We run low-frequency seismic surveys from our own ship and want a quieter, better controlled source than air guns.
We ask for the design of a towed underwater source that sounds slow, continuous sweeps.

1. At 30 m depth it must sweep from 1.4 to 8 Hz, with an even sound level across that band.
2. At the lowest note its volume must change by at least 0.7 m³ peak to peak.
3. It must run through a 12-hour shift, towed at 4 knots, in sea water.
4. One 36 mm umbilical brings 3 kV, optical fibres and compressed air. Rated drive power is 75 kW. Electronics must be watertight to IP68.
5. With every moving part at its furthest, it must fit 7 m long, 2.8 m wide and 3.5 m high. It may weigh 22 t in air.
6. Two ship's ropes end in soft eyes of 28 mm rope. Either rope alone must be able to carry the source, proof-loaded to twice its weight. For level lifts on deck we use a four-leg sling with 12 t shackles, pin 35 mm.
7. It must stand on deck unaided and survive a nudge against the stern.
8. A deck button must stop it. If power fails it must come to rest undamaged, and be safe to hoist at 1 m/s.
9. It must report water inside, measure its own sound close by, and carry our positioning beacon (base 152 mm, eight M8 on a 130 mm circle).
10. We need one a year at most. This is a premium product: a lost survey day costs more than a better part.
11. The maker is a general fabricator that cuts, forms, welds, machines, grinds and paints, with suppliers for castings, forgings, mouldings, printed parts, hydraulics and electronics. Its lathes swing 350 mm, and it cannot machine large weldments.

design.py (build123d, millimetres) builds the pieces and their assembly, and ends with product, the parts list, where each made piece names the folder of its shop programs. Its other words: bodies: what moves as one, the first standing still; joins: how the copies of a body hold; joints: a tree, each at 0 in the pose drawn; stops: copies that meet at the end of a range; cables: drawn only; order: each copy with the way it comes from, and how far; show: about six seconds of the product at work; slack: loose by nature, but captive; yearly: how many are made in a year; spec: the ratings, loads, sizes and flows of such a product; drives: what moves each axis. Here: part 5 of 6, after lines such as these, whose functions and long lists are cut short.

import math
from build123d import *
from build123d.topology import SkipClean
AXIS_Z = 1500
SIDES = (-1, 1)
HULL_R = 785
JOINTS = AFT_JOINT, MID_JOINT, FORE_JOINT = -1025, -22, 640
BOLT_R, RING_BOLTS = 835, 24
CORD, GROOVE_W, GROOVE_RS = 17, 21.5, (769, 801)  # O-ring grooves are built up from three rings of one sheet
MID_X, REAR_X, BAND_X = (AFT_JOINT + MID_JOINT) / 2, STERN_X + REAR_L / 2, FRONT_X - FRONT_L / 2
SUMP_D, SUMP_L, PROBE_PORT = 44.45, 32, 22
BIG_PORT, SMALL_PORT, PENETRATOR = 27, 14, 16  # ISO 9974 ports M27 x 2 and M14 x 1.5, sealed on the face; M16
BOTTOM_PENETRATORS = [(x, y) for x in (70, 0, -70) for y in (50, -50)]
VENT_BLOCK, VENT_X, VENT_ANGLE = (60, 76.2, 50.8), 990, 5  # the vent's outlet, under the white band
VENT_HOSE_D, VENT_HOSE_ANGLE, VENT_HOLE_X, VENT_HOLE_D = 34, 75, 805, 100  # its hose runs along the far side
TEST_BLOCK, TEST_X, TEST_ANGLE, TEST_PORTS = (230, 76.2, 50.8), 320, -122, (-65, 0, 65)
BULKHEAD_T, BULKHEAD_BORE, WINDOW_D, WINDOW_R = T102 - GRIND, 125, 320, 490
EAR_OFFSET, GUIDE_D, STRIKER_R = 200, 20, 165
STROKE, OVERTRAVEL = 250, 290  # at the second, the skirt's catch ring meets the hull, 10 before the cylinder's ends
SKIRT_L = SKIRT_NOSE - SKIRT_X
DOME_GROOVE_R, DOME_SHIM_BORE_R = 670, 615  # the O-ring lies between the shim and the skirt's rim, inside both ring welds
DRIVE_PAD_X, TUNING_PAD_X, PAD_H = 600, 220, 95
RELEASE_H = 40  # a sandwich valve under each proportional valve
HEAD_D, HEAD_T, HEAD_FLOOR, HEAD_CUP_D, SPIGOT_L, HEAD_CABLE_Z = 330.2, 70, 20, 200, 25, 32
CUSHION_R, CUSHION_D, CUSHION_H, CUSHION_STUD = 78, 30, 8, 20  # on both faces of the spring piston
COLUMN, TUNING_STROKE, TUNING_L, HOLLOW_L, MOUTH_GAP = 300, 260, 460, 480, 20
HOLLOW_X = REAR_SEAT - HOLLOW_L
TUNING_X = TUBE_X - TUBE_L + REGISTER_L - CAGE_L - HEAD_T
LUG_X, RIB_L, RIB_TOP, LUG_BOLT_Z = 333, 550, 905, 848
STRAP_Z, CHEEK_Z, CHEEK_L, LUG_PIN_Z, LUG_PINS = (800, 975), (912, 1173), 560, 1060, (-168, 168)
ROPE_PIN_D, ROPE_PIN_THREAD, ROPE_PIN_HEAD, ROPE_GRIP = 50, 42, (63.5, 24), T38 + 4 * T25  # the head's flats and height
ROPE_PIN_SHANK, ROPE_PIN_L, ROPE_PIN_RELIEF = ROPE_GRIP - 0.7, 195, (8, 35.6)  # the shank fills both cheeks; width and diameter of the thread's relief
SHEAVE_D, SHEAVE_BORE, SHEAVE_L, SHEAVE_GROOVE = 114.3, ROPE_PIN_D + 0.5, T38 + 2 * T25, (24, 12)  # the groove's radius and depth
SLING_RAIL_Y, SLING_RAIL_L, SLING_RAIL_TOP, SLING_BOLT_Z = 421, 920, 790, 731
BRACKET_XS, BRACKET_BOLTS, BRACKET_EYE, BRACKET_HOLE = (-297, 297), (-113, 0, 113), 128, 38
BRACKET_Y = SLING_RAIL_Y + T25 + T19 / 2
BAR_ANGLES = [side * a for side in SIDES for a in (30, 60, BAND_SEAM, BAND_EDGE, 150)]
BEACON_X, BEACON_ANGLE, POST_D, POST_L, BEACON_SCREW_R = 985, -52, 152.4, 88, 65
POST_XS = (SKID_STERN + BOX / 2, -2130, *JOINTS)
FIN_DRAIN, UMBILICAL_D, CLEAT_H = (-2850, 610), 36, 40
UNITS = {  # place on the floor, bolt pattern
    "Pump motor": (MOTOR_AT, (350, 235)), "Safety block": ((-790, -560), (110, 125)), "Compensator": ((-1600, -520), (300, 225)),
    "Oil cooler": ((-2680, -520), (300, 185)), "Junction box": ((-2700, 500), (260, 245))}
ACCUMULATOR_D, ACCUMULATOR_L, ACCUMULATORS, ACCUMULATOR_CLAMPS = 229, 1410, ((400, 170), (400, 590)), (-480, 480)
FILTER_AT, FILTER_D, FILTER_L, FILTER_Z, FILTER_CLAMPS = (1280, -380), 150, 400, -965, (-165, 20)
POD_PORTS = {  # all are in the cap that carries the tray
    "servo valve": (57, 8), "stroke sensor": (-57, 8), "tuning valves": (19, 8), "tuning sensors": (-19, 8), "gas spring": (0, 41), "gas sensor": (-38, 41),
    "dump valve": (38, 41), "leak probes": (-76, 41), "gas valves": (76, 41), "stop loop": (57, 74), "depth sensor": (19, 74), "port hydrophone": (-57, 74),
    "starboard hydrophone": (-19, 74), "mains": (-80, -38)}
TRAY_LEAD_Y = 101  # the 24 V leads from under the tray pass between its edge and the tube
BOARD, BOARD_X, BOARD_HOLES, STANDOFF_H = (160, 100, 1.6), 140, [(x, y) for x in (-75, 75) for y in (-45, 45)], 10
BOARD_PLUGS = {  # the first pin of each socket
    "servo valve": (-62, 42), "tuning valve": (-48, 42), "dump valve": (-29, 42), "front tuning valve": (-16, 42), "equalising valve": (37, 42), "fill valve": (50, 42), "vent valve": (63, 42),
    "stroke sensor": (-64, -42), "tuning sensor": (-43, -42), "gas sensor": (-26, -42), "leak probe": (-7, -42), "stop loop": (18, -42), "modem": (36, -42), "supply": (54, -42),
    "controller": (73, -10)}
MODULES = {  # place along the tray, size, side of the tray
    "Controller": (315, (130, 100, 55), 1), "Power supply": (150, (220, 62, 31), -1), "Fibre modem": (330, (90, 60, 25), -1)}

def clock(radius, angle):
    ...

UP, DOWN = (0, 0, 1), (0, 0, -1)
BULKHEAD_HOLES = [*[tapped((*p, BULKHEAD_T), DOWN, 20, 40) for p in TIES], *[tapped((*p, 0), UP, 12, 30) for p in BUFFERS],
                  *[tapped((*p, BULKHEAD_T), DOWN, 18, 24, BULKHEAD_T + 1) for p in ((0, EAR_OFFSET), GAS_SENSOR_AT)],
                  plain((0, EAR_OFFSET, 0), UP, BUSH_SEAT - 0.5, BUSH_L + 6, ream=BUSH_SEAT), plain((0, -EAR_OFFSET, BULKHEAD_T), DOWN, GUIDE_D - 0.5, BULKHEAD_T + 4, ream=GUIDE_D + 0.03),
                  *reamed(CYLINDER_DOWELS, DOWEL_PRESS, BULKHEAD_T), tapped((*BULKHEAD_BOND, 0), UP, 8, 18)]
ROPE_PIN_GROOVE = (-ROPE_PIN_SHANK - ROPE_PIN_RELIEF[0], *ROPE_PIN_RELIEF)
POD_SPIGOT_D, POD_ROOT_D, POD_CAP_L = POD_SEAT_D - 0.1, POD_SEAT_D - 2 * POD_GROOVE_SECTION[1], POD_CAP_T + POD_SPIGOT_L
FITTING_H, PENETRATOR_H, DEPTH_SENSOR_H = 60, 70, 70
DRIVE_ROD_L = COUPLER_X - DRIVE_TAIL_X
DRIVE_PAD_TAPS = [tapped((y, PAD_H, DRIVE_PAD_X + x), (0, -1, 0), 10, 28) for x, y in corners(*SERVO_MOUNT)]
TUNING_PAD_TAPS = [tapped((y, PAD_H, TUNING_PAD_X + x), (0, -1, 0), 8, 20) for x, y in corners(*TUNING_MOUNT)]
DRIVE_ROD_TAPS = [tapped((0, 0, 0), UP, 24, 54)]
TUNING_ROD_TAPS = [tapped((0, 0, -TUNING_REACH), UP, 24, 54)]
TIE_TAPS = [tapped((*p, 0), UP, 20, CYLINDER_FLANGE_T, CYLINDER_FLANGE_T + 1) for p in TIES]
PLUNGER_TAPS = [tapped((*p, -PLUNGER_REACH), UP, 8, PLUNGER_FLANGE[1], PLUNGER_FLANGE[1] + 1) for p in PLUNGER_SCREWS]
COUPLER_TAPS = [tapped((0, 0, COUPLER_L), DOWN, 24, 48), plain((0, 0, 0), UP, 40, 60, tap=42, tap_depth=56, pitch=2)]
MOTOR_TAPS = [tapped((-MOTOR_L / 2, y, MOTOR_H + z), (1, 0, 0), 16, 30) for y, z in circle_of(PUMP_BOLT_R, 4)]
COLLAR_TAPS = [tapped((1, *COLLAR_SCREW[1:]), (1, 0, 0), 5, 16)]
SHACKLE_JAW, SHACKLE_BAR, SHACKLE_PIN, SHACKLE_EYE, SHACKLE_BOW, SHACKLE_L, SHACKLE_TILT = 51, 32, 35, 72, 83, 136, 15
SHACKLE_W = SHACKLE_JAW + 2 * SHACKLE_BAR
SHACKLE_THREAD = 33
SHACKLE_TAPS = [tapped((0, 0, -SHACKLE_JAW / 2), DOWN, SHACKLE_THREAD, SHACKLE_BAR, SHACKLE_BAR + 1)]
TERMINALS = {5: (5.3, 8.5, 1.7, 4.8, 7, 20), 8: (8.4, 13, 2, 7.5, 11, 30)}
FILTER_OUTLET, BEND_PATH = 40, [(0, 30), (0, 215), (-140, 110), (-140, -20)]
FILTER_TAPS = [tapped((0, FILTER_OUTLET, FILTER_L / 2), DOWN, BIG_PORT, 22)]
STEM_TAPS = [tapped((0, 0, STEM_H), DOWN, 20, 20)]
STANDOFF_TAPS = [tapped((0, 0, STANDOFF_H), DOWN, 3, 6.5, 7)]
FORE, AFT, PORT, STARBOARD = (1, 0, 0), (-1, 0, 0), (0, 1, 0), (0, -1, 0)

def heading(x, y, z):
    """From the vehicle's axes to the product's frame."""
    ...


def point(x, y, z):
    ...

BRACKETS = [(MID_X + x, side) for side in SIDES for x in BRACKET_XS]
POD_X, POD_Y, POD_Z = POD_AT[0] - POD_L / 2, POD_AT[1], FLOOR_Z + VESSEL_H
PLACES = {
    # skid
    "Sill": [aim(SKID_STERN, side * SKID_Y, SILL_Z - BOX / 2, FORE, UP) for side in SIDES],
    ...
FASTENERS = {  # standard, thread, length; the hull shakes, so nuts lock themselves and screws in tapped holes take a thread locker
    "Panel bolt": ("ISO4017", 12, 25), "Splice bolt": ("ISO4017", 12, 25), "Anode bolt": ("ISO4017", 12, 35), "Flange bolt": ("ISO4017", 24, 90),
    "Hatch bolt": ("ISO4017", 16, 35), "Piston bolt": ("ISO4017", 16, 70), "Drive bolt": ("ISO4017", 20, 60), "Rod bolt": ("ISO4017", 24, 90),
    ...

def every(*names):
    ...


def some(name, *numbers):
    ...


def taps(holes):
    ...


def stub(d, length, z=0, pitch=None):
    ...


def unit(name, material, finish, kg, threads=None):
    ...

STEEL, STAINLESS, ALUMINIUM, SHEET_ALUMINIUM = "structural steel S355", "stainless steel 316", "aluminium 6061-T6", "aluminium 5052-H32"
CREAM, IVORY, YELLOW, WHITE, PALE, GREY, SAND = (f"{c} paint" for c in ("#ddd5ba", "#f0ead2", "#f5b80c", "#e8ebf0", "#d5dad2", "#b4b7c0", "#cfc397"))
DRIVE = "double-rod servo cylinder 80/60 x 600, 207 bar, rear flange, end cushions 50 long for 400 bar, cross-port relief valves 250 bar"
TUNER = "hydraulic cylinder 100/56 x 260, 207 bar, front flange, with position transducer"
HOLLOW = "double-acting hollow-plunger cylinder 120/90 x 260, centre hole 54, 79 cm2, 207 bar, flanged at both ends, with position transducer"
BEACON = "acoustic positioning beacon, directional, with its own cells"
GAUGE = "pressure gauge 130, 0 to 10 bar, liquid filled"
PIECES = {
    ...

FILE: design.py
    "Clamp washer": unit("large washer ISO 7093 M10, 10.5 x 30 x 2.5", STAINLESS, "stainless steel", 0.012),
    "Bonded seal": unit("bonded sealing washer M8, 8.7 x 14 x 1, nitrile lip", STAINLESS, "stainless steel", 0.001),
    "Pinch washer": {"bought": "ISO7089 M8", "material": STAINLESS},
    **{name: {"bought": f"ORING {size}", "material": "rubber NBR"} for name, size in {
        "Inner hull O-ring": f"{2 * GROOVE_RS[0] - CORD}x{CORD}", "Outer hull O-ring": f"{2 * GROOVE_RS[1] - CORD}x{CORD}", "Dome O-ring": f"{2 * DOME_GROOVE_R - CORD}x{CORD}",
        "Pod O-ring": "210.6x3.53", "Rod O-ring": "30x3", "Servo O-ring": "18.72x2.62", "Tuning O-ring": "9.25x1.78"}.items()},
    **{name: unit(f"marine epoxy chocking resin, poured, {kg} kg", "epoxy resin", CREAM, kg) for name, kg in (("Band chock", 2.2), ("Gland bed", 8.3), ("Cartridge chock", 4.5), ("Skirt grout", 76))},
    "Guide band": unit("split guide band 1401 x 1424 x 38, PTFE-filled fabric composite with grease grooves", "phenolic laminate", "brown plastic", 2.4),
    "Grease feeder": unit("spring-loaded grease feeder 60 cm3, sea-water proof, with check valve and refill nipple", STAINLESS, "stainless steel", 0.35, stub(SMALL_PORT, 11)),
    "Main seal": unit("lip seal 1400 x 1444 x 18, nitrile u-cup with PTFE-faced lip, 3 m/s", "rubber NBR", "black rubber", 1.8),
    "Scraper": unit("scraper 1400 x 1444 x 19, nitrile with PTFE-faced lip, 3 m/s", "rubber NBR", "black rubber", 2.8),
    "Rod bearing": {**unit("guide tape 15 x 1.5 for a rod of 50, filled PTFE", "PTFE", "brown plastic", 0.009), "flexible": True},
    "Wear band": {**unit("endless guide ring 15 x 1.5 for a bore of 203.6, filled PTFE", "PTFE", "brown plastic", 0.036), "flexible": True},
    "Rod seal": unit("rod seal for a groove 50 x 60 x 8, nitrile u-cup with PTFE-faced lip, 3 m/s", "rubber NBR", "black rubber", 0.006),
    "Piston seal": unit("double-acting piston seal 203.6 x 187.6 x 12, PTFE cap on a nitrile energiser, 3 m/s", "rubber NBR", "black rubber", 0.08),
    "Buffer": unit("cellular polyurethane buffer 100 x 100, M12 stud", "TPU", "tan rubber", 0.55, stub(12, 24)),
    "Piston cushion": unit("polyurethane stop buffer 30 x 8, M8 stud", "TPU", "tan rubber", 0.018, stub(8, CUSHION_STUD)),
    "Guide shaft": unit("hardened and ground shaft 20 h6 x 950", "hardened shaft steel", "chrome", 2.3),
    "Shaft collar": unit("slit clamping shaft collar 20 x 42 x 15", STAINLESS, "stainless steel", 0.11, taps(COLLAR_TAPS)),
    "Clamp sleeve": unit("compression limiter sleeve 10.5 x 13.8 x 30", STAINLESS, "stainless steel", 0.016),
    "Drive cylinder": unit(DRIVE, "steel", "blue paint", 145, taps(DRIVE_PAD_TAPS)),
    "Drive rod": unit(DRIVE, "steel", "chrome", 42, taps(DRIVE_ROD_TAPS) + stub(42, 50, DRIVE_ROD_L + 50, 2)),
    "Tuning cylinder": unit(TUNER, "steel", "blue paint", 44, taps(TUNING_PAD_TAPS)),
    "Tuning rod": unit(TUNER, "steel", "chrome", 11, taps(TUNING_ROD_TAPS)),
    "Hollow cylinder": unit(HOLLOW, "steel", "blue paint", 78, taps(TUNING_PAD_TAPS + TIE_TAPS)),
    "Hollow plunger": unit(HOLLOW, "steel", "chrome", 15, taps(PLUNGER_TAPS)),
    "Rod coupler": unit("self-aligning spherical rod coupler M42 x 2 to M24, 250 kN, 2 mm of radial float", "steel", "blackened steel", 9.5, taps(COUPLER_TAPS)),
    "Servo valve": unit("two-stage flapper-nozzle servo valve ISO 10372-06-05, 228 L/min at 70 bar, coils in series 20 mA", "aluminium", "dark grey paint", 3.5),
    "Release valve": unit("sandwich seat valve ISO 4401-03, normally open from A and B to T, 60 L/min, 24 V 0.4 A, relieving both at 210 bar", "steel", "dark grey paint", 1.4),
    "Proportional valve": unit("proportional valve ISO 4401-03, closed centre, 32 L/min, two solenoids 24 V 0.8 A", "steel", "dark grey paint", 2),
    "Line accumulator": unit("diaphragm accumulator 2 L, 250 bar", "steel", "black paint", 7, stub(BIG_PORT, 16)),
    "Equalising valve": unit("screw-in solenoid valve DN6, 64 bar, 24 V 0.4 A, normally open, relieving at 45 bar", STAINLESS, "stainless steel", 0.3, stub(SMALL_PORT, 12)),
    "Spring sensor": unit("pressure transmitter 0 to 60 bar, 24 V, 4 to 20 mA", STAINLESS, "stainless steel", 0.1, stub(SMALL_PORT, 12)),
    "Relief valve": unit("subsea gas relief valve DN80, 0.6 bar over ambient, with face seal", STAINLESS, "stainless steel", 16),
    "Depth sensor": unit("subsea transmitter for the sea's pressure, 0 to 10 bar, and the hull's difference from it, 1 bar either way, 24 V, 4 to 20 mA", STAINLESS, "stainless steel", 0.25, stub(SMALL_PORT, 11)),
    "Drain plug": unit("hexagon screw plug M27 x 2 with face seal", STAINLESS, "stainless steel", 0.17, stub(BIG_PORT, 16)),
    "Sump plug": unit("hexagon screw plug M22 x 1.5 with face seal", STAINLESS, "stainless steel", 0.11, stub(PROBE_PORT, 14)),
    "Non-return valve": unit("subsea gas non-return valve DN20, soft seat, opens at 0.02 bar", STAINLESS, "stainless steel", 0.6, stub(BIG_PORT, 16)),
    "Fill valve": unit("subsea gas fill regulator, referenced to the sea, with solenoid 24 V 0.8 A", STAINLESS, "stainless steel", 9, stub(BIG_PORT, 16)),
    "Vent valve": unit("subsea gas vent solenoid valve 24 V 0.8 A, normally shut, with hose tail", STAINLESS, "stainless steel", 6, stub(BIG_PORT, 16)),
    "Hand vent": unit("subsea gas angle valve DN20 with handwheel, soft seat, open outlet", STAINLESS, "stainless steel", 1, stub(BIG_PORT, 16)),
    "Gauge stem": unit("gauge standpipe with snubber M27 x 2 to M20", STAINLESS, "stainless steel", 0.6, stub(BIG_PORT, 16) + taps(STEM_TAPS)),
    "Gauge": unit(GAUGE, STAINLESS, "black paint", 1.1, stub(20, 16)),
    "Gauge dial": unit(GAUGE, "aluminium", "white paint", 0.05),
    "Stroke sensor": unit("magnetostrictive position sensor 765 mm, 24 V, SSI", STAINLESS, "stainless steel", 1.25, stub(18, 20)),
    "Sensor magnet": unit("position ring magnet 33 x 13.5 x 8", "ferrite", "black plastic", 0.014),
    "Magnet spacer": unit("non-ferrous spacer 33 x 14 x 5 for the position ring", "aluminium", "aluminium", 0.009),
    "Gas sensor": unit("pressure, temperature and acceleration transmitter 0 to 10 bar, 24 V, 4 to 20 mA", STAINLESS, "stainless steel", 0.4, stub(18, 20)),
    "Leak probe": unit("water ingress probe with drain check valve, 24 V, 4 mA dry and 20 wet", STAINLESS, "stainless steel", 0.25, stub(PROBE_PORT, 14)),
    "Hydrophone": unit("near-field hydrophone with preamplifier, 24 V", STAINLESS, "stainless steel", 0.35, stub(8, 12)),
    "Beacon": unit(BEACON, "aluminium", "black paint", 5),
    "Beacon face": unit(BEACON, "polyurethane", "#d9849b plastic", 0.15),
    "Penetrator": unit("keyed wet-mate bulkhead connector M16 with its plug, 12 ways, 600 V 10 A, O-ring seal", STAINLESS, "stainless steel", 0.15, stub(PENETRATOR, 18)),
    "Fibre penetrator": unit("keyed subsea optical bulkhead connector M16 with its plug, two single-mode fibres, O-ring seal", STAINLESS, "stainless steel", 0.15, stub(PENETRATOR, 18)),
    "Hose fitting": unit("hose end DN25 with ISO 9974-2 stud M27 x 2 and face seal", STAINLESS, "stainless steel", 0.45, stub(BIG_PORT, 16)),
    "Small hose fitting": unit("hose end DN8 with ISO 9974-2 stud M14 x 1.5 and face seal", STAINLESS, "stainless steel", 0.12, stub(SMALL_PORT, 11)),
    "Shackle": unit("bow of a screw-pin shackle, 12 t", "steel", "zinc steel", 3.6, taps(SHACKLE_TAPS)),
    "Shackle pin": unit("screw pin of a bow shackle, 12 t, with a hole for its mousing wire", "steel", "zinc steel", 1.1, stub(SHACKLE_THREAD, SHACKLE_BAR + 4, SHACKLE_BAR + 4 - SHACKLE_W)),
    "Umbilical cleat": unit("two-part cable cleat 36 with liner and M12 stud", STAINLESS, "stainless steel", 0.9, stub(12, 18)),
    **{name: unit("bare ring terminal 16 mm2, M8", "copper, tinned", "tin", 0.005) for name in ("Skid earth terminal", "Bond terminal")},
    "Pod earth terminal": unit("bare ring terminal 4 mm2, M5", "copper, tinned", "tin", 0.002),
    "Anode": unit("bolt-on zinc anode 550 x 80 x 45", "zinc", "zinc", 13),
    "Pump motor": unit("oil-filled subsea induction motor 75 kW, 3 kV, 19 A, 1780 rpm", "steel", "grey paint", 640, taps(MOTOR_TAPS)),
    "Pump": unit("pressure-compensated axial piston pump 110 cm3, 207 bar, with case drain and coupling", "cast iron", "dark grey paint", 72),
    "Safety block": unit("accumulator safety block with relief valve 230 bar and normally open dump valve 24 V 0.8 A", STAINLESS, "stainless steel", 62),
    "Compensator": unit("oil reservoir and pressure compensator 80 L, filled", STAINLESS, "grey paint", 150),
    "Oil cooler": unit("finned seawater tube cooler 70 kW", STAINLESS, "stainless steel", 55),
    "Junction box": unit("oil-filled umbilical junction box with 3 kV contactor, earth fault relay, fuses, 230 V transformer, and outlets for air and fibres", STAINLESS, "grey paint", 210),
    "Accumulator": unit("bladder accumulator 32 L, 330 bar", "steel", "black paint", 87),
    "Oil filter": unit("in-line pressure filter 250 L/min, 5 micron, 315 bar", "steel", "#f2c80f paint", 32, taps(FILTER_TAPS)),
    "Return bend": unit("return bend DN25 of two forged elbows, with swivel stud M27 x 2", STAINLESS, "stainless steel", 2.4, stub(BIG_PORT, 16)),
    "Test coupling": unit("capped pressure test coupling M14 x 1.5", STAINLESS, "stainless steel", 0.08, stub(SMALL_PORT, 11)),
    "Controller": unit("real-time controller with SSI, analogue and hydrophone inputs and attitude sensor, 24 V 15 W", "aluminium", "aluminium", 0.7),
    "Power supply": unit("conduction-cooled power supply 230 V to 24 V 240 W, 10 A, 220 x 62 x 31", "aluminium", "aluminium", 0.68),
    "Fibre modem": unit("fibre modem with time input, 24 V 4 W", "aluminium", "black paint", 0.2),
    "Standoff": unit("male-female hexagon standoff M3 x 10 + 6", "brass", "brass", 0.002, stub(3, 6) + taps(STANDOFF_TAPS)),
}
PIECES["Bulkhead"]["threads"] = taps(hole for hole in BULKHEAD_HOLES if "tap" in hole)
PIECES["Rope pin"]["threads"] = stub(ROPE_PIN_THREAD, ROPE_PIN_L + ROPE_PIN_GROOVE[0], ROPE_PIN_GROOVE[0])


def weld(first, second):
    """Arc welds between the copies of two lists: pair by pair, the shorter list repeating each of its copies."""
    count = max(len(first), len(second))
    return [[first[k * len(first) // count], second[k * len(second) // count], "weld"] for k in range(count)]


def weld_all(first, second):
    return [[a, b, "weld"] for a in first for b in second]


def seam(name):
    return [[*every(name), "weld"]]


HOOPS = ("Middle groove ring", "Inner groove ring")
JOINS = [
    *weld_all(every("Sill"), every("Cross beam")), *weld(every("Skid post"), every("Sill") * len(POST_XS)), *weld(every("Skid post"), every("Upper rail") * len(POST_XS)),
    *weld(every("Sloping beam"), every("Upper rail")), *weld(every("Sloping beam"), every("Sill")), *weld(every("Slope rack"), every("Sloping beam")),
    *weld(every("Bumper tongue"), every("Sloping beam")), *weld(every("Aft floor"), some("Cross beam", 1, 2, 3)), *weld(every("Fore floor"), some("Cross beam", 3, 4, 5, 6)),
    *weld(every("Foot base"), every("Upper rail") * len(JOINTS)), *weld(every("Foot cheek"), every("Foot base")), *weld(every("Filter stand"), every("Fore floor")),
    *[w for name in ("Bumper corner", "Bumper disc", "Bumper leg", "Bumper padeye") for w in weld(every(name), every("Bumper arm"))],
    *weld(every("Bumper corner"), every("Bumper bar")), *weld(every("Bumper ear"), every("Bumper disc")), *weld(every("Padeye boss"), every("Bumper padeye")),
    *weld(every("Accumulator clamp"), every("Clamp foot")),
    *seam("Rear barrel half"), *weld_all(every("Rear barrel half"), ["Flange-1", *every("Tail head", "Top port plate", "Tail saddle")]), *weld(every("Top rail"), some("Rear barrel half", 2, 1)),
    *weld(every("Sump boss"), every("Tail head")), *weld(every("Vent block"), some("Front barrel half", 1)),
    *seam("Mid barrel half"), *weld_all(every("Mid barrel half"), ["Flange-2", "Flange-3", *every("Bulkhead", "Hatch coaming", "Bottom port plate")]),
    *weld(every("Sling rail"), some("Mid barrel half", 2, 1)), *weld(every("Hatch ring"), every("Hatch coaming")), *weld(every("Hatch cover"), every("Cover flange")),
    *seam("Fore barrel half"), *weld_all(every("Fore barrel half"), ["Flange-4", "Flange-5", "Lug rib-1", "Stop ring-1"]), *weld(every("Test point block"), some("Fore barrel half", 2)),
    *seam("Front barrel half"), *weld_all(every("Front barrel half"), ["Flange-6", "Front flange-1", "Band ring-1"]), *weld(every("Beacon post"), some("Front barrel half", 2)),
    *seam("Guide liner half"), *weld_all(every("Guide liner half"), ["Front flange-1", "Band ring-1"]), *weld_all(every("Band bar"), ["Flange-6", "Front flange-1"]),
    *seam("Skirt half"), *weld_all(every("Skirt half"), every("Skirt ring", "Skirt hoop", "Tail ring")),
    *seam("Skirt skin half"),
    *[[resin, held, "glue"] for resin, faces in (
        ("Band chock-1", ["Band ring-1"]), ("Band chock-2", ["Front flange-1"]), ("Gland bed-1", ["Front flange-1", "Gland plate-1"]),
        ("Cartridge chock-1", every("Seal housing", "Seal groove ring", "Lantern ring", "Backing ring")), ("Skirt grout-1", every("Skirt half", "Skirt skin half"))) for held in faces],
    *weld_all(every("Spider"), every("Dome", "Piston hub", "Piston rib")), *weld(every("Piston rib"), every("Piston hub")), *weld(every("Nose boss"), every("Dome")),
    *weld(every("Lug cheek"), every("Lug strap")), *weld(every("Hydrophone stand"), some("Stand foot", 1, 2)),
    *weld_all(every("Tail deck"), every("Tail beam", "Deck bar", "Starboard fin", "Port fin", "Tail strut", "Trim rod")),
    *weld(every("Fin cap"), every("Starboard fin", "Port fin")), *weld(every("Fin nose cap"), every("Starboard fin", "Port fin")),
    *weld_all(every("Tailplane"), every("Tailplane rib", "Tailplane eye", "Tail strut", "Trim rod")), *weld(every("Cross rod"), every("Tail strut")), *weld(every("Vane edge"), every("Side vane")),
    *[[dowel, flange, "press"] for dowel, flange in zip(every("Dowel"), some("Flange", 2, 1, 4, 3, 6, 5))], *[[dowel, "Front flange-1", "press"] for dowel in every("Gland dowel")],
    *[[dowel, f"Bulkhead-{k // 2 + 1}", "press"] for k, dowel in enumerate(every("Cylinder dowel"))], *[[dowel, "Spider-1", "press"] for dowel in every("Piston dowel")],
    *[[pin, f"{HOOPS[k // 4 % 2]}-{k // 8 + 1}", "press"] for k, pin in enumerate(every("Hoop pin"))],
    ["Sensor bush-1", "Bulkhead-1", "press"], *[[collar, "Guide shaft-1", "clamp"] for collar in every("Shaft collar")],
    *[[clamp, held, "clamp"] for clamp, held in zip(every("Accumulator clamp", "Vessel clamp", "Filter stand"), [c for c in every("Accumulator", "Pod tube", "Oil filter") for _ in SIDES])],
]


def put(names, way=None, travel=0):
    return [{"put": [names] if isinstance(names, str) else names, **({"from": heading(*way), "travel": travel} if way else {})}]


def fit(name, travel, numbers=None, sign=1, beyond=None):
    """Each copy comes in along its own axis, after the moves that beyond gives for its y and z; those that come the same way share a step."""
    steps = {}
    for k in numbers or range(1, len(PLACES[name]) + 1):
        seat = Plane(PLACES[name][k - 1])
        moves = [seat.z_dir * sign * travel, *(heading(*move) for move in (beyond(seat.origin.X, seat.origin.Z - AXIS_Z) if beyond else ()))]
        steps.setdefault(tuple(tuple(round(v, 4) + 0 for v in move) for move in moves), []).append(f"{name}-{k}")
    return [{"put": names, "path": path} for path, names in steps.items()]


def screw(name, numbers=None, beyond=None):
    _, d, length = FASTENERS[name]
    return fit(name, (length or 2 * d) + 2, numbers, beyond=beyond)


def pinch(*numbers):
    return fit("Pinch washer", 10, numbers) + screw("Pinch screw", numbers)


def off_axis(y, z, travel=700):
    return [(0, math.copysign(travel, y), 0) if abs(y) > abs(z) else (0, 0, math.copysign(travel, z))]


def between_bars(y, z):
    angle = round(math.degrees(math.atan2(y, z)))
    return [(0, *clock(500, angle + (math.copysign(90, abs(angle) - 45) * math.copysign(1, angle) if angle in BAR_ANGLES else 0)))]


def inside_skirt(y, z):
    return [(-100, 0, 0), tuple(-v for v in off_axis(y, z, 150)[0]), (-1400, 0, 0)]


def under_deck(y, z):
    return [(0, 0, -55), (0, math.copysign(700, y), 0)]


def sides(name, travel):
    return [step for copy, way in zip(every(name), (STARBOARD, PORT)) for step in put(copy, way, travel)]


def poured(names):
    return [{"put": [name], "in_place": "poured"} for name in names]


def sprung(names):
    """The rod's guide tape is opened; endless rings are stretched or folded into their grooves"""
    return [{"put": [name], "in_place": "opened"} for name in names]


def group(name, *steps):
    return [{"group": name, "steps": [step for part in steps for step in part]}]


def barrel(name):
    return put(f"{name}-1") + put(f"{name}-2", STARBOARD, 100)


def close_joint(k, section, way, travel):
    """Rings, the next hull section and its bolts."""
    bolts = range((k - 1) * RING_BOLTS + 1, k * RING_BOLTS + 1)
    rings = [step for name in (f"Spacer ring-{k}", f"@hoop {2 * k - 1}", f"@hoop {2 * k}", f"Outer hull O-ring-{k}", f"Inner hull O-ring-{k}") for step in put(name, way, travel)]
    return rings + put(section, way, travel) + screw("Flange bolt", bolts, off_axis) + screw("Flange nut", bolts, off_axis)


def tuning_valve(k):
    """Manifold and both valves of one squeeze cylinder."""
    four = range(4 * k - 3, 4 * k + 1)
    return (fit("Tuning O-ring", 10, [2 * k - 1, 2 * k]) + put(f"Tuning manifold-{k}", UP, 30) + screw("Tuning manifold screw", four)
            + put(f"Release valve-{k}", UP, 30) + put(f"Proportional valve-{k}", UP, 30) + screw("Proportional valve screw", four))


def to_hatch(y, z):
    return [(330, 0, 0), (0, -y, 0), (0, 0, 1200)]


def through_hatch(copy, first):
    return [{"put": [copy], "path": [heading(*first), [0, 0, 1200]]}]


ORDER = [
    *group("mid section", put("Mid barrel half-1"), put(every("Bulkhead"), STARBOARD, 800), put("Mid barrel half-2", STARBOARD, 800), put("Flange-2", AFT, 50), put("Flange-3", FORE, 50),
           put("Hatch coaming-1", UP, 200), put("Hatch ring-1", UP, 50), put("Bottom port plate-1", DOWN, 200), put(every("Sling rail"), UP, 300), put("Dowel-1", AFT, 25), put("Dowel-4", FORE, 25),
           fit("Cylinder dowel", 25)),
    *group("rear section", barrel("Rear barrel half"), put("Flange-1", FORE, 50), put("Tail head-1", AFT, 50), put("Top port plate-1", UP, 100), put(every("Top rail", "Tail saddle"), UP, 200),
           fit("Sump boss", 40), put("Dowel-2", FORE, 25)),
    *[step for k in (1, 2) for step in group(f"lug side {k}", put(f"Lug strap-{k}"), put(f"Lug cheek-{k}", UP, 100))],
    *group("fore section", put("Fore barrel half-1"), put("Stop ring-1", STARBOARD, 800), put("Fore barrel half-2", STARBOARD, 800), put("Flange-4", AFT, 50), put("Flange-5", FORE, 50), put("Lug rib-1", UP, 200), fit("Test point block", 100),
           put("Dowel-3", AFT, 25), put("Dowel-6", FORE, 25), put("@lug side 1", STARBOARD, 30), put("@lug side 2", PORT, 30), screw("Lug bolt"), screw("Lug nut")),
    *group("front section", barrel("Guide liner half"), put("Front flange-1", FORE, 50), put("Band ring-1", AFT, 50), put("Front barrel half-1", PORT, 900), put("Front barrel half-2", STARBOARD, 900),
           put("Flange-6", AFT, 50), fit("Beacon post", 150), fit("Vent block", 150), *[put(bar, (0, *clock(1, a)), 80) for bar, a in zip(every("Band bar"), BAR_ANGLES)],
           fit("Gland dowel", 30), poured(every("Band chock")), put("Guide band-1", AFT, 100), put("Band keeper-1", AFT, 100), screw("Keeper screw"), put("Dowel-5", AFT, 25)),

    *[step for k in range(2 * len(JOINTS)) for step in group(f"hoop {k + 1}", put(f"{HOOPS[k % 2]}-{k // 2 + 1}"), fit("Hoop pin", 15, range(4 * k + 1, 4 * k + 5)))],
    *group("piston head", put("Spider-1"), put("Piston hub-1", AFT, 60), put(every("Piston rib"), AFT, 300)),
    *group("dome", put("Dome-1"), put("Nose boss-1", AFT, 750), put("@piston head", AFT, 60), put(every("Piston dowel"), AFT, 25)),
    *group("skin", put("Skirt skin half-1"), put("Skirt skin half-2", STARBOARD, 100)),
    *group("piston", put("Skirt half-1"), put(every("Skirt ring", "Skirt hoop", "Tail ring"), STARBOARD, 750), put("Skirt half-2", STARBOARD, 750), put("@skin", FORE, SKIRT_L + 10), poured(["Skirt grout-1"]),
           put("Dome shim-1", FORE, 20), put("Dome O-ring-1", FORE, 20), put("@dome", FORE, 350), fit("Piston washer", 10, beyond=inside_skirt), screw("Piston bolt", beyond=inside_skirt)),
    *group("seal housing", put("Seal housing-1"), *[put(name, FORE, 80) for name in ("Seal groove ring-1", "Lantern ring-1", "Seal groove ring-2", "Backing ring-1", "Seal groove ring-3")],
           poured(["Cartridge chock-1"]), put("Main seal-1", AFT, 50), sprung(["Main seal-2"]), put("Scraper-1", FORE, 50), fit("Leak probe", 30, [1])),
    *group("nose", put("@front section"), put("Guide band-2", FORE, 60), put("Gland plate-1", FORE, 50), poured(["Gland bed-1"]), put("Gland gasket-1", FORE, 50), put("@seal housing", FORE, 50),
           screw("Gland bolt", beyond=between_bars), fit("Grease feeder", 150, [1, 2]), fit("Grease feeder", 20, [3, 4], beyond=between_bars), put("Seal retainer-1", FORE, 50), screw("Retainer screw"),
           put("@piston", FORE, 950), put("Catch ring-1", AFT, 30), screw("Catch bolt")),
    *group("striker", put("Striker-1"), put("Guide fork-1", FORE, 20), screw("Fork screw"), put("Magnet spacer-1", FORE, 20), put("Sensor magnet-1", FORE, 20), screw("Magnet screw"),
           fit("Bond terminal", 10, [1]), screw("Bond screw", [1])),
    *group("spring piston", put("Spring piston-1"), sprung(some("Wear band", 1, 2) + ["Piston seal-1"]), put("Rod O-ring-1", FORE, 20), fit("Piston cushion", 25)),
    *group("tuning piston", put("Tuning piston-1"), sprung(some("Wear band", 3, 4) + ["Piston seal-2"]), put("Rod O-ring-2", AFT, 20), fit("Equalising valve", 20, [1]), fit("Spring sensor", 20, [1])),
    *group("gland piston", put("Gland piston-1"), sprung(every("Rod bearing", "Rod seal") + some("Wear band", 5, 6) + ["Piston seal-3"]), fit("Equalising valve", 20, [2]), fit("Spring sensor", 20, [2])),
    *group("spring tube", put("Spring tube-1"), put("Vent cage-1", FORE, 30)),
    *group("gas spring", put(every("Hollow cylinder", "Hollow plunger")), put("Spring head-1", AFT, 130), put("@gland piston", AFT, 90), fit("Bonded seal", 20), screw("Plunger screw"), tuning_valve(2),
           put("Spring rod-1", FORE, 1000), put("@spring piston", AFT, 20), screw("Rod bolt", [1]), put("@spring tube", AFT, 520)),
    *group("tuning drive", put(every("Tuning cylinder", "Tuning rod")), put("Spring head-2", FORE, 130), put("@tuning piston", FORE, 90), screw("Rod bolt", [2]), tuning_valve(1)),
    *[step for k in (1, 2) for step in group(f"collar {k}", put(f"Shaft collar-{k}"), screw("Collar screw", [k]))],
    *group("hatch", put("Cover flange-1"), put("Hatch cover-1", UP, 30)),
    *group("hull", put("@mid section"), fit("Hose fitting", 30, [1, 2]), fit("Hose fitting", 260, [3, 4], beyond=lambda *_: [(500, 0, 0)]), fit("Small hose fitting", 30, range(1, 5)),
           fit("Small hose fitting", 30, range(5, 9), beyond=lambda *_: [(200, 0, 0), (0, 0, 1700)]),
           fit("Penetrator", 30, range(1, 7)), fit("Drain plug", 30), fit("Leak probe", 30, [2]), fit("Bond terminal", 20, [2], beyond=to_hatch), screw("Bond screw", [2], to_hatch),
           *[through_hatch(copy, [350 if k < 4 else -350, 0, 0]) for k, copy in enumerate(every("Buffer"))],
           through_hatch("Sensor bush-1", [350, 0, 0]), through_hatch("@collar 1", [350, 0, 0]), through_hatch("@collar 2", [-350, 0, 0]), put("@striker", UP, 1200), put("Guide shaft-1", FORE, 1000),
           put(every("Drive cylinder", "Drive rod"), FORE, 500), screw("Drive bolt", range(1, 5)), put("Striker stud-1", AFT, 130), fit("Stroke sensor", 900), fit("Gas sensor", 30),
           fit("Servo O-ring", 10), put("Servo manifold-1", UP, 30), screw("Servo manifold screw"), put("Servo valve-1", UP, 30), screw("Servo valve screw"), fit("Line accumulator", 30), fit("Hose fitting", 30, [5, 6]),
           put("Rod coupler-1", FORE, 60),
           put("@gas spring", AFT, 520), screw("Drive bolt", range(5, 9), off_axis), put("Vent cage-2", AFT, 30), put("@tuning drive", AFT, 150), screw("Tie rod"), screw("Tie nut"),
           fit("Small hose fitting", 30, range(9, 13)),
           close_joint(2, "@fore section", FORE, 100), close_joint(3, "@nose", FORE, 1150), close_joint(1, "@rear section", AFT, 2100),
           fit("Hub stud", 1100), put("Hub washer-1", FORE, 750), fit("Hub nut", 750), put("Cap gasket-1", FORE, 40), put("Nose cap-1", FORE, 40), screw("Cap screw"),
           put("Hatch gasket-1", UP, 20), put("@hatch", UP, 50), screw("Hatch bolt"), fit("Test coupling", 20), fit("Small hose fitting", 20, [13, 14, 15]),
           fit("Leak probe", 30, [3]), fit("Sump plug", 30), fit("Hose fitting", 30, [7]), fit("Non-return valve", 30), put("Band top panel-1", UP, 900), sides("Band side panel", 40), screw("Band screw")),
    *group("bumper", put("Bumper bar-1"), put(every("Bumper corner"), AFT, 100), put(every("Bumper arm"), AFT, 100), put(every("Bumper disc"), AFT, 30), put(every("Bumper ear"), AFT, 30),
           put(every("Bumper padeye"), UP, 30), put(every("Padeye boss"), UP, 120), put(every("Bumper leg"), DOWN, 30)),
    *group("tailplane", put("Tailplane-1"), sides("Tailplane rib", 40), put(every("Tailplane eye"), UP, 30)),
    *group("tail", put("Tail deck-1"), put(every("Deck bar"), DOWN, 30), put(every("Tail beam"), DOWN, 60), put(every("Tail strut", "Trim rod"), UP, 30), put("Cross rod-1", FORE, 100), put("@tailplane", UP, 50),
           put("Starboard fin-1", STARBOARD, 150), put("Port fin-1", PORT, 150), put(every("Fin nose cap"), UP, 30), put(every("Fin cap"), UP, 30), fit("Pivot bolt", 110)),
    *[step for k in (1, 2) for step in group(f"vane {k}", put(f"Side vane-{k}"), put(f"Vane edge-{k}", FORE, 30))
      + group(f"stand {k}", put(f"Stand foot-{k}"), put(f"Hydrophone stand-{k}", UP, 30))
      + [step for n in (2 * k - 1, 2 * k) for step in group(f"saddle {n}", put(f"Clamp foot-{n}"), put(f"Accumulator clamp-{n}", UP, 30))]
      + group(f"accumulator {k}", put(f"Accumulator-{k}"), put(f"@saddle {2 * k - 1}", AFT, 300), put(f"@saddle {2 * k}", FORE, 300), pinch(2 * k - 1, 2 * k))],
    *group("pod chassis", put("Pod cap-1"), sprung(some("Pod O-ring", 1, 2)), fit("Penetrator", 30, range(7, 7 + len(POD_PORTS))), fit("Fibre penetrator", 30), put("Pod tray-1", AFT, 30), screw("Tray screw"),
           fit("Pod earth terminal", 10), screw("Pod earth screw"), fit("Standoff", 10),
           put("Valve driver board-1", UP, 20), screw("Board screw"), *[fit(name, 20) for name in MODULES], screw("Module screw")),
    *group("pod lid", put("Pod lid-1"), sprung(some("Pod O-ring", 3, 4))),
    *group("pod", put("Pod tube-1"), put("Vessel clamp-1", AFT, 100), put("Vessel clamp-2", FORE, 100), pinch(5, 6), put("@pod chassis", FORE, 450), put("@pod lid", AFT, 50), screw("Pod screw")),
    *group("pump set", put("Pump motor-1"), fit("Pump", 30), screw("Pump bolt")),
    *put(every("Cross beam")), *sides("Sill", 50), *put(every("Aft floor", "Fore floor"), UP, 50), *put(every("Skid post"), UP, 50), *put(every("Upper rail"), UP, 50), *put(every("Sloping beam"), FORE, 200),
    *put(every("Slope rack", "Bumper tongue", "Foot base", "Filter stand"), UP, 50), *put(every("Foot cheek"), UP, 50),
    *put("@pump set", UP, 900), *put(every(*UNITS)[1:], UP, 900), *screw("Unit bolt"), *put("Oil filter-1", FORE, 320), *pinch(7, 8), *fit("Return bend", 30),
    *put(["@accumulator 1"], UP, 900), *put(["@accumulator 2"], UP, 900), *put(["@pod"], UP, 900), *screw("Clamp foot bolt"), *fit("Clamp sleeve", 35), *fit("Clamp washer", 10), *screw("Clamp bolt"),
    *fit("Skid earth terminal", 10), *screw("Skid earth screw"),
    *put("@hull", UP, 900), *put(some("Foot shim", 1, 2, 5, 6, 9, 10), STARBOARD, 150), *put(some("Foot shim", 3, 4, 7, 8, 11, 12), PORT, 150),
    *screw("Foot pin", beyond=off_axis), *screw("Foot nut", beyond=off_axis),
    *put("@tail", UP, 300), *screw("Tail bolt", beyond=under_deck), *put("@vane 1", STARBOARD, 100), *put("@vane 2", PORT, 100), *screw("Vane bolt"), *fit("Umbilical cleat", 20),
    *put(every("Rope sheave"), UP, 200), *fit("Rope pin", ROPE_PIN_L + 2), *fit("Rope pin nut", 60), *fit("Split pin", 90),
    *put(every("Sling bracket"), UP, 200), *screw("Bracket bolt"), *put(every("Shackle"), UP, 150), *fit("Shackle pin", 125),
    *fit("Relief valve", 30), *screw("Relief screw"), *fit("Fill valve", 30), *fit("Vent valve", 30), *fit("Hand vent", 30), *fit("Gauge stem", 30), *put(every("Gauge", "Gauge dial"), UP, 30), *fit("Depth sensor", 30),
    *put("@stand 1", UP, 30), *put("@stand 2", UP, 30), *fit("Stand foot", 20, [3]), *screw("Stand screw"),
    *fit("Hydrophone", 20), *put(every("Beacon", "Beacon face"), (0, *clock(1, BEACON_ANGLE)), 40), *screw("Beacon screw"),
    *sides("Aft side panel", 30), *sides("Fore side panel", 30), *screw("Panel bolt"), *fit("Splice plate", 30), *screw("Splice bolt"), *fit("Anode", 30), *screw("Anode bolt"),
    *put("@bumper", FORE, 500), *[{"put": some("Bumper spacer", k, k + 1), "path": [heading(-200, 0, 0), heading(0, side * 500, 0)]} for k, side in zip((1, 3), SIDES)],
    *screw("Bumper bolt"), *screw("Bumper nut"),
]

# ---------------------------------------------------------------- cables, hoses and ropes
# The ties that hold them to hull and skid every 300 are not drawn
# Rails
#   3 kV 19 A from the ship, by the umbilical to the junction box; its contactor feeds the pump motor.
#   230 V 1.2 A from the junction box's transformer to the pod's power supply, fused in the box. The umbilical's earth goes to the skid, the pod's cap and the supply's tray, each by a screw of its own.
#   24 V 10 A from the power supply to the valve driver board, 6.3 A in use and 8.6 with every output on; the supply limits itself, and the board's inlet and planes bear that for good.
#     Every 24 V lead leaves the board through a very fast fuse of its own, 0.25 to 1.5 A: under its contact's 3 A, and under a fifth of what the supply gives.
#     Controller, modem and the board's 5 V hang behind a diode on 1000 uF, which carries them for 6 ms while a fuse clears.
#   24 V 3.5 A, and 5 at most, behind the board's stop relay, for the two tuning valves, their release valves, the dump valve, the servo amplifier and the contactor's coil.
# Stop: the stop relay holds only while the deck button's loop is closed and the board's processor, under its watchdog, arms it; after any break the controller must arm it again.
#   When it drops, the pump stops, the dump and release valves open and all three valves centre; the cylinder's relief valves brake the radiator within 80. Fill, vent and equalising valves stay live.
# Outputs of the board: servo valve (bridge amplifier, 20 mA, at null with both commands at 0 V); A and B of both tuning valves, dump, fill and vent valves, and both equalising valves as one (a MOSFET each, 0.8 A).
# Inputs of the board: both tuning transducers and the gas sensor (4 to 20 mA), the gland's probe, both bilge probes as a sum, stop relay. Inputs of the controller: stroke sensor (SSI, across the board),
#   depth sensor, both spring sensors, two hydrophones, the board (RS-485) and the fibre modem. The beacon has its own cells. Each has a cable of its own below.
def run(d, finish, *corners):
    """Straight from corner to corner, with rounded bends."""
    points = [Vector(point(*p)) for p in corners]
    legs = [b - a for a, b in zip(points, points[1:])]
    room = [leg.length / (1 + (0 < k < len(legs) - 1)) for k, leg in enumerate(legs)]
    stations = [(points[0], legs[0])]
    for k, p in enumerate(points[1:-1]):
        back = min(room[k], room[k + 1], 3 * d + 80)
        stations += [(p - legs[k].normalized() * back, legs[k]), (p + legs[k + 1].normalized() * back, legs[k + 1])]
    stations.append((points[-1], legs[-1]))
    kept = [s for s, before in zip(stations, [None, *stations]) if before is None or (s[0] - before[0]).length > d / 2]
    return {"d": d, "finish": finish, "through": [["hull", [round(v, 1) for v in p], [round(v, 4) for v in way.normalized()]] for p, way in kept]}


def tip(name, number, height, x=0, y=0):
    """A point on a copy, in the vehicle's axes."""
    across, along, z = (PLACES[name][number - 1] * Pos(x, y, height)).position
    return -along, across, z - AXIS_Z


def out_of(name, number, height, straight):
    """The end of a plug or fitting, and the first corner of what leaves it."""
    return tip(name, number, height), tip(name, number, height + straight)


def plug(number, straight):
    return out_of("Penetrator", number, PENETRATOR_H, straight)


def pins(number, straight):
    return out_of("Penetrator", number, -18, -straight)


def moving(body, stations, cable):
    """The first stations of this cable ride on a moving body."""
    return {**cable, "through": [[body if k < stations else fixed, *rest] for k, (fixed, *rest) in enumerate(cable["through"])]}


def socket(name, rise):
    x, y = BOARD_PLUGS[name]
    return tip("Valve driver board", 1, rise, x, y), tip("Valve driver board", 1, BOARD[2], x, y)


def round_hull(x, first, last, r=HULL_R + 20):
    count = math.ceil(abs(last - first) / 15)
    return [(x, *clock(r, first + (last - first) * k / count)) for k in range(count + 1)]


def over_the_side(x, last=30):
    return [(x, 570, -760), *round_hull(x, 127, last)]


def on_unit(name, x, y, z):
    return tip(name, 1, z, x, y)


def earthing(name, d, number=1):
    """The last corner and the end of a wire that is crimped in a ring terminal."""
    _, width, _, tube, _, length = TERMINALS[d]
    return tip(name, number, tube / 2 + 1, length - width / 2 + 4 * d), tip(name, number, tube / 2, length - width / 2)


def hose(*corners, d=40):
    return run(d, "black rubber", *corners)


def lead(*corners, d=8):
    return run(d, "black rubber", *corners)


def wire(colour, *corners):
    """A sheathed lead of two cores or more."""
    return run(4, f"{colour} plastic", *corners)


def hank(side, lift, sag):
    """One turn of the stowed lifting sling, between the shackles of one side."""
    aft, fore = (tip("Shackle", k + 1, 0, SHACKLE_L + SHACKLE_BAR) for k, (_, s) in enumerate(BRACKETS) if s == side)
    x, y, z = MID_X + BRACKET_XS[0], side * (BRACKET_Y + 70 + sag), SLING_BOLT_Z + BRACKET_EYE
    return run(34, "#e8552a fabric", fore, (fore[0] - 90, y, z + lift), (MID_X - 30, y, z + lift - 55), (x + 40, y, z + 75 + lift), (x - 170 - lift, y, z + 70 + lift),
               (x - 240 - lift, y - side * 20, z - 45), aft)


def rope(x, splice, top, d, eye_finish, finish):
    """A lifting rope: its eye lies round a sheave, and it leads up to the ship."""
    r = SHEAVE_D / 2 - SHEAVE_GROOVE[1] + 15
    throat = (splice[0], 0, splice[1])
    return [run(28, eye_finish, throat, (x - r, 0, LUG_PIN_Z + 60), (x - r, 0, LUG_PIN_Z - r), (x + r, 0, LUG_PIN_Z - r), (x + r, 0, LUG_PIN_Z + 60), throat), run(d, finish, throat, (top[0], 0, top[1]))]


WINDOW_Z = 70 - WINDOW_R
HULL = {name: k + 1 for k, name in enumerate(list(POD_PORTS)[:len(BOTTOM_PENETRATORS)])}  # the penetrator of each lead, in the hull and in the pod
POD = {name: k + 1 + len(HULL) for k, name in enumerate(POD_PORTS)}
CABLES = [
    # ropes, slings and umbilical
    *rope(LUG_X + LUG_PINS[0], (77, 1710), (-87, 2820), 55, "#cdb79a fabric", "#d9921e fabric"), *rope(LUG_X + LUG_PINS[1], (732, 1810), (1070, 2820), 55, "#c9cf5e fabric", "#c9cf5e fabric"),
    *[hank(side, lift, sag) for side in SIDES for lift, sag in ((0, 15), (34, 0))],
    hose(on_unit("Junction box", -460, 100, 200), (-3390, 600, -1154), *[tip("Umbilical cleat", 1, CLEAT_H, 0, rise) for rise in (-600, 390)], (-2200, 700, 2600), d=UMBILICAL_D),
    # power
    hose(on_unit("Junction box", 320, -150, 60), (-2200, 350, -1294), (-1900, -60, -1330), (210, -60, -1330), (210, -60, -885), on_unit("Pump motor", -280, 70, 469), d=36),
    lead(*plug(POD["mains"], 70), (-1175, 780, -1212), (-2100, 780, -1212), (-2250, 626, -1154), on_unit("Junction box", 320, 126, 200), d=12),
    lead(*out_of("Fibre penetrator", 1, PENETRATOR_H, 90), (-1155, 340, -1212), (-2100, 340, -1212), (-2250, 440, -1154), on_unit("Junction box", 320, -60, 200)),
    lead(*plug(POD["stop loop"], 60), (-1185, 380, -1060), (-2250, 380, -1060), on_unit("Junction box", 320, -120, 294)),
    run(7, "#9acd32 plastic", on_unit("Junction box", 320, 150, 45), (-2300, 650, -1330), *earthing("Skid earth terminal", 8)),
    # oil: pump, filter, safety block, accumulators, servo valve, cooler, compensator, pump
    hose(tip("Pump", 1, 245, -65, 80), (-305, -330, -1039), (-10, -370, -965), (800, -370, -965), tip("Oil filter", 1, -FILTER_L / 2 - 40), d=34),
    hose(tip("Return bend", 1, BEND_PATH[-1][1], 0, BEND_PATH[-1][0]), (1350, -380, -1065), (1350, -170, -1200), (1000, -170, -1280), (-330, -170, -1280), (-500, -520, -1280), on_unit("Safety block", 140, 40, 74), d=34),
    *[hose(on_unit("Safety block", x, 90, 150), (UNITS["Safety block"][0][0] + x, y, POD_Z), tip("Accumulator", k + 1, -ACCUMULATOR_L / 2)) for k, (x, y) in enumerate(((20, ACCUMULATORS[0][1]), (-70, ACCUMULATORS[1][1])))],
    hose(on_unit("Safety block", 105, 90, 150), (-685, -250, -1204), (-353.5, -50, -1130), tip("Hose fitting", 1, FITTING_H)),
    *[hose(*out_of("Hose fitting", inner, FITTING_H, 260), (110, side * 50, WINDOW_Z), (150, side * 240, 20), *out_of("Hose fitting", valve, FITTING_H, 150)[::-1]) for side, inner, valve in ((-1, 3, 5), (1, 4, 6))],
    hose(*out_of("Hose fitting", 2, FITTING_H, 200), (-1900, 50, -1100), (-2180, -440, -1200), on_unit("Oil cooler", 320, 80, 154)),
    hose(on_unit("Oil cooler", 320, -40, 215), on_unit("Compensator", -450, -40, 215)),
    hose(on_unit("Compensator", 450, -20, 250), tip("Pump", 1, 320, -20, 15), d=50),
    hose(on_unit("Safety block", -140, -50, 74), on_unit("Compensator", 400, -50, 74), d=30),
    hose(tip("Pump", 1, 100, 0, 95), tip("Pump", 1, 100, 0, 210), on_unit("Compensator", 330, 0, 490), on_unit("Compensator", 330, 0, 405), d=28),  # the pump's case drain
    # oil for the two squeeze cylinders
    hose(on_unit("Safety block", -115, 90, 60), (-905, -200, -1294), (-905, -120, -1070), *out_of("Small hose fitting", 2, FITTING_H, 170)[::-1], d=16),
    hose(on_unit("Safety block", -125, 90, 120), (-915, -330, -1234), (-915, -260, -1000), *out_of("Small hose fitting", 3, FITTING_H, 100)[::-1], d=16),
    *[hose(*out_of("Small hose fitting", outer, FITTING_H, drop), (x - 1600, -100, -880 - drop), (x - 1600, -200, -1139), on_unit("Compensator", x, 190, 215), d=16) for outer, drop, x in ((1, 140, 300), (4, 80, 230))],
    *[hose(*out_of("Small hose fitting", inner, FITTING_H, rise), (x + reach, side * 50, rise - 680), (x, side * 280, -150), *out_of("Small hose fitting", valve, FITTING_H, 160)[::-1], d=16)
      for x, reach, rise, pairs in ((TUNING_X - TUNING_PAD_X, 350, 260, ((5, 9), (6, 10))), (HOLLOW_X + TUNING_PAD_X, 130, 200, ((7, 12), (8, 11)))) for side, (inner, valve) in zip(SIDES, pairs)],
    # gauge lines: filter inlet, motor case and pump case
    *[run(20, "stainless steel", *out_of("Small hose fitting", 13 + k, FITTING_H, 70), (TEST_X - TEST_PORTS[k] - 60, -815, -800), *end) for k, end in enumerate((
        [(600, -660, -830), (1010, -520, -830), (1060, -440, -870), (1100, -425, -905)], [(400, -760, -900), (400, -700, -962)], [(-150, -760, -900), (-200, -640, -1065)]))],
    # gas
    hose(on_unit("Junction box", 250, 0, 368), (-2450, 500, -850), *over_the_side(-2450)[1:], (-2400, 280, 920), (-2200, 200, 930), (-1800, 250, 930), tip("Fill valve", 1, 90, 250), tip("Fill valve", 1, 90, 110), d=22),
    hose(tip("Vent valve", 1, 90, 95), tip("Vent valve", 1, 70, 420), (-1330, *clock(940, 58)),
         *[(x, *clock(r, VENT_HOSE_ANGLE)) for x, r in ((-1130, 945), (VENT_HOLE_X - 105, 945), (VENT_HOLE_X + 105, 816))],
         *round_hull(VENT_X, 62, 34, 818), *out_of("Hose fitting", 7, FITTING_H, 90)[::-1], d=VENT_HOSE_D),
    # from the pod to the hull's bottom plate, the dump valve and the leak probes
    *[lead(*plug(POD[name], 210 - 20 * k), (-520 - 40 * k, 330, -1060 + 14 * k), *plug(number, 170 - 18 * k)[::-1]) for k, (name, number) in enumerate(HULL.items())],
    lead(*plug(POD["dump valve"], 240), (-900, 200, -940), (-790, -605, -960), on_unit("Safety block", 0, -45, 250)),
    lead(*plug(POD["leak probes"], 130), (-1000, 615, -790), (1000, 615, -790), *out_of("Leak probe", 1, 59, 60)[::-1]),
    lead(*plug(POD["leak probes"], 160), (-900, 560, -950), (-400, 300, -950), *out_of("Leak probe", 2, 59, 80)[::-1]),
    lead(*plug(POD["leak probes"], 110), (-1135, 600, -930), (-1135, 200, -905), (-3000, 200, -905), *out_of("Leak probe", 3, 59, 70)[::-1]),
    # from the pod up the port side to the top plate and the hydrophones
    lead(*plug(POD["depth sensor"], 80), (-1165, 540, -800), *over_the_side(-2245), (-2245, 280, 900), *out_of("Depth sensor", 1, DEPTH_SENSOR_H, 60)[::-1]),
    lead(*plug(POD["gas valves"], 90), (-1155, 500, -830), *over_the_side(-2195), (-2195, 290, 890), (-2120, 260, 975), (-2000, 150, 990), *out_of("Fill valve", 1, 170, 45)[::-1]),
    lead(*plug(POD["gas valves"], 105), (-1140, 500, -850), *over_the_side(-2165), (-2165, 300, 880), (-1900, 300, 975), (-1540, 130, 1030), *out_of("Vent valve", 1, 180, 45)[::-1]),
    *[lead(*plug(POD[name], 90), (-1050, 590 - 15 * k, -790), *over_the_side(420 + 20 * k, 45), *way, *out_of("Hydrophone", 2 - k, 254, 90)[::-1], d=6)
      for k, (name, way) in enumerate((("port hydrophone", [(440, 500, 800)]), ("starboard hydrophone", [(590, 420, 850), (700, 250, 900), (700, -250, 900)])))],
    # inside the hull; all leads end at the bottom plate, under the hatch
    lead(*pins(HULL["servo valve"], 190), (-400, -110, -540), (120, -110, WINDOW_Z - 60), (250, -330, 100), (330, -100, 273), tip("Servo valve", 1, 102, -130), tip("Servo valve", 1, 102, -65)),
    lead(*pins(HULL["stroke sensor"], 190), (-400, 110, -540), (60, 110, WINDOW_Z - 60), (60, 330, 0), (170, 200, 200), *out_of("Stroke sensor", 1, 104, 90)[::-1]),
    *[lead(*pins(HULL["tuning valves"], 170 + 20 * k), (-660, -110, -540 + 20 * k), (x + 130, -110, 20 * k - 510), (x, -350, 0), (x, -120, 330), *[tip("Proportional valve", k + 1, z, 70) for z in (170, 85)])
      for k, x in enumerate((TUNING_X - TUNING_PAD_X + 70, HOLLOW_X + TUNING_PAD_X - 70))],
    *[lead(*pins(HULL["tuning valves"], 130 + 20 * k), (-660, -90, -580 + 20 * k), (x + 130, -90, 20 * k - 550), (x, -375, 0), *[tip("Release valve", k + 1, RELEASE_H / 2, 70, side * y) for y in (170, 18)], d=5)
      for k, (x, side) in enumerate(zip((TUNING_X - TUNING_PAD_X + 70, HOLLOW_X + TUNING_PAD_X - 70), SIDES))],
    *[lead(tip("Proportional valve", k, 70, 55), tip("Proportional valve", k, 70, -55)) for k in (1, 2)],
    lead(*pins(HULL["tuning sensors"], 190), (-660, 10, -570), (-2900, 10, -500), (-3180, 0, -300), *out_of("Tuning cylinder", 1, TUNING_L + 90, 120)[::-1]),
    lead(*pins(HULL["tuning sensors"], 210), (-660, 110, -520), (-1105, 110, -490), (-1105, 230, -150), *[tip("Hollow cylinder", 1, 378, y) for y in (170, 100)], tip("Hollow cylinder", 1, 350, 95)),
    lead(*pins(HULL["gas sensor"], 190), (-700, 110, -560), (-1125, 110, -540), (-1125, 350, 0), (-1125, 200, EAR_OFFSET), *out_of("Gas sensor", 1, 94, 28)[::-1]),
    # These four leads are coiled in the spring heads' cups, and stretch with their pistons; the coils are not drawn
    *[moving(body, 2, lead(*[tip(name, k, 50, 0, y) for y in (r, 46)], *[tip("Spring head", 3 - k, HEAD_CABLE_Z, 4 * side, y) for y in (-72, -590 + 10 * k)],
                           (-720, -20 * k + 4 * side, -590 + 10 * k), *pins(HULL["gas spring"], 150 + 20 * k)[::-1], d=5))
      for k, body in ((1, "tuner"), (2, "front tuner")) for name, r, side in (("Equalising valve", 16, -1), ("Spring sensor", 11, 1))],
    # The strap bonds the radiator to the hull, and so to its anodes
    moving("radiator", 3, run(7, "#9acd32 plastic", *earthing("Bond terminal", 8)[::-1], (MID_X + 150, 260, -330), (MID_X + 150, 330, -500), (MID_X - 280, 300, -500), *earthing("Bond terminal", 8, 2))),
    # inside the pod
    *[wire(colour, *pins(POD[port], 55), *socket(name, rise)) for port, name, colour, rise in (
        ("stroke sensor", "stroke sensor", "grey", 26), ("servo valve", "servo valve", "blue", 30), ("tuning valves", "tuning valve", "blue", 36), ("tuning valves", "front tuning valve", "blue", 48),
        ("tuning sensors", "tuning sensor", "grey", 42), ("dump valve", "dump valve", "blue", 56), ("leak probes", "leak probe", "grey", 56), ("gas sensor", "gas sensor", "grey", 48),
        ("gas spring", "equalising valve", "blue", 52), ("gas valves", "fill valve", "blue", 58), ("gas valves", "vent valve", "blue", 64), ("stop loop", "stop loop", "red", 66))],
    *[wire("grey", *pins(POD[port], 55), tip("Controller", 1, 85, x, y), tip("Controller", 1, 55, x, y))
      for port, x, y in (("depth sensor", -20, 20), ("gas spring", -45, 0), ("port hydrophone", -20, -40), ("starboard hydrophone", -20, -20))],
    wire("brown", *pins(POD["mains"], 105), tip("Power supply", 1, 17, -80, 31)),
    *[run(3, "#9acd32 plastic", *pins(POD["mains"], 60), *way, *earthing("Pod earth terminal", 5, k)) for k, way in ((1, [tip("Pod cap", 1, POD_CAP_L + 22, -50, -82)]), (2, []))],
    wire("yellow", *out_of("Fibre penetrator", 1, -18, -340), tip("Fibre modem", 1, 17, -25, -30)),
    *[wire(colour, tip(unit_name, 1, 15, x, y), tip("Pod tray", 1, -13, along, -TRAY_LEAD_Y), tip("Pod tray", 1, rise + 20, along, -TRAY_LEAD_Y), *socket(name, rise))
      for colour, unit_name, x, y, along, name, rise in (("red", "Power supply", 44, 31, 194, "supply", 22), ("red", "Fibre modem", -35, 30, 280, "modem", 28))],
    wire("grey", tip("Controller", 1, 45, -65, -10), *socket("controller", 35)),
    wire("green", tip("Controller", 1, 20, 30, -50), tip("Pod tray", 1, 30, 345, -97), tip("Pod tray", 1, -13, 360, -97), tip("Fibre modem", 1, 14, 30, 30)),
]

# The sweep, 30 m down
#   Low note: both mouths of the tube are open, so only the hull's 8.7 m3 at 4 bar spring the piston: 155 kN/m on 1.9 t with its water, 1.4 Hz.
#     The stroke of 250 takes 2.2 m/s and 290 L/min at its peak; the drive then gives 16 kN against 15 kN of seals, greased bands and water.
#   Rising: the stroke falls, both squeeze pistons enter the tube, the equalising valves shut, and each gas column shrinks from 238.
#     The radiator stays centred, so the hull needs no gas for a sweep.
#   High note, 8 Hz: columns of 40 at 23 bar if the gas has cooled, or of 54 at 30 bar if it has not; the spring sensors tell the controller where to stop.
#     A stroke of 8 then passes 38 kN through the rods, and each squeeze cylinder holds 105 of its 162 kN; at the reliefs' 45 bar it would hold 147.
# A servo valve that runs hard over: the cylinder's cushions brake from the end of the stroke on, and with the buffers stop the radiator short of its catch ring.
# Loss of power in a sweep: the release valves open, and both squeeze pistons float. The gas columns drive them back, or else the spring piston's cushions push them,
#   with 5 kN at 50 mm/s; so at any tuning the radiator runs on to its buffers and its catch ring.
#   Were a release valve to stick, its relief lets the cylinder give at 165 kN. That is all that spring rod and rod bolts can get, and with the drive's 55 kN and the buffers' 30 the coupler gets its 250 at most;
#   the M24 studs and bolts bear 293.
# Venting: the hull hangs 20 to 30 degrees nose-up, so the vent's hose leads forward to a non-return valve under the band. That stands 0.8 m above the dome's centre when level,
#   0.5 m at 20 degrees and 0.3 m at 30, and opens at 0.2 m; it shuts while a stroke draws the hull below the sea's pressure. Leak water runs aft, and half a litre wets the stern's probe.
# Recovery without power: the relief valve passes the 1.1 kg of air a second that a hoist of 1 m/s sets free. Its 0.6 bar are 92 kN, which the catch ring bears;
#   catch ring, keeper and stop ring bear the 460 kN of 3 bar either way. On deck the hand vent lets the 0.6 bar out before hatch or nose cap is loosened.
SWEEP = [  # travel of both squeeze pistons, stroke, seconds a half cycle
    (0, STROKE, 0.6), (0, STROKE, 0.5), (100, 110, 0.4), (190, 40, 0.3), (TUNING_STROKE, 8, 0.2)]
TUNERS = {"tuning": ("tuner", "Tuning cylinder-1", "Tuning rod-1", FORE), "front tuning": ("front tuner", "Hollow cylinder-1", "Hollow plunger-1", AFT)}

product = {
    "name": "Towed low-frequency marine seismic source",
    "yearly": 1,
    "pieces": PIECES,
    "bodies": {
        "hull": ["Sill-1"],
        "radiator": [*every("Skirt half", "Skirt skin half", "Skirt grout", "Skirt ring", "Skirt hoop", "Tail ring", "Catch ring", "Catch bolt", "Dome shim", "Dome O-ring", "Dome", "Spider", "Piston hub",
                            "Piston rib", "Piston dowel", "Piston washer", "Piston bolt", "Nose boss", "Cap gasket", "Nose cap", "Cap screw", "Rod coupler", "Hub stud", "Hub washer", "Hub nut", "Drive rod", "Striker", "Striker stud",
                            "Guide fork", "Fork screw", "Magnet spacer", "Sensor magnet", "Magnet screw", "Spring rod", "Spring piston", "Piston cushion"),
                     "Wear band-1", "Wear band-2", "Piston seal-1", "Rod O-ring-1", "Rod bolt-1", "Bond terminal-1", "Bond screw-1"],
        "tuner": ["Tuning rod-1", "Tuning piston-1", "Wear band-3", "Wear band-4", "Piston seal-2", "Rod O-ring-2", "Rod bolt-2", "Equalising valve-1", "Spring sensor-1"],
        "front tuner": [*every("Hollow plunger", "Gland piston", "Rod bearing", "Rod seal", "Bonded seal", "Plunger screw"), "Wear band-5", "Wear band-6", "Piston seal-3", "Equalising valve-2", "Spring sensor-2"],
        **{f"shackle {k + 1}": [f"Shackle-{k + 1}", f"Shackle pin-{k + 1}"] for k in range(len(BRACKETS))}},
    "joins": JOINS,
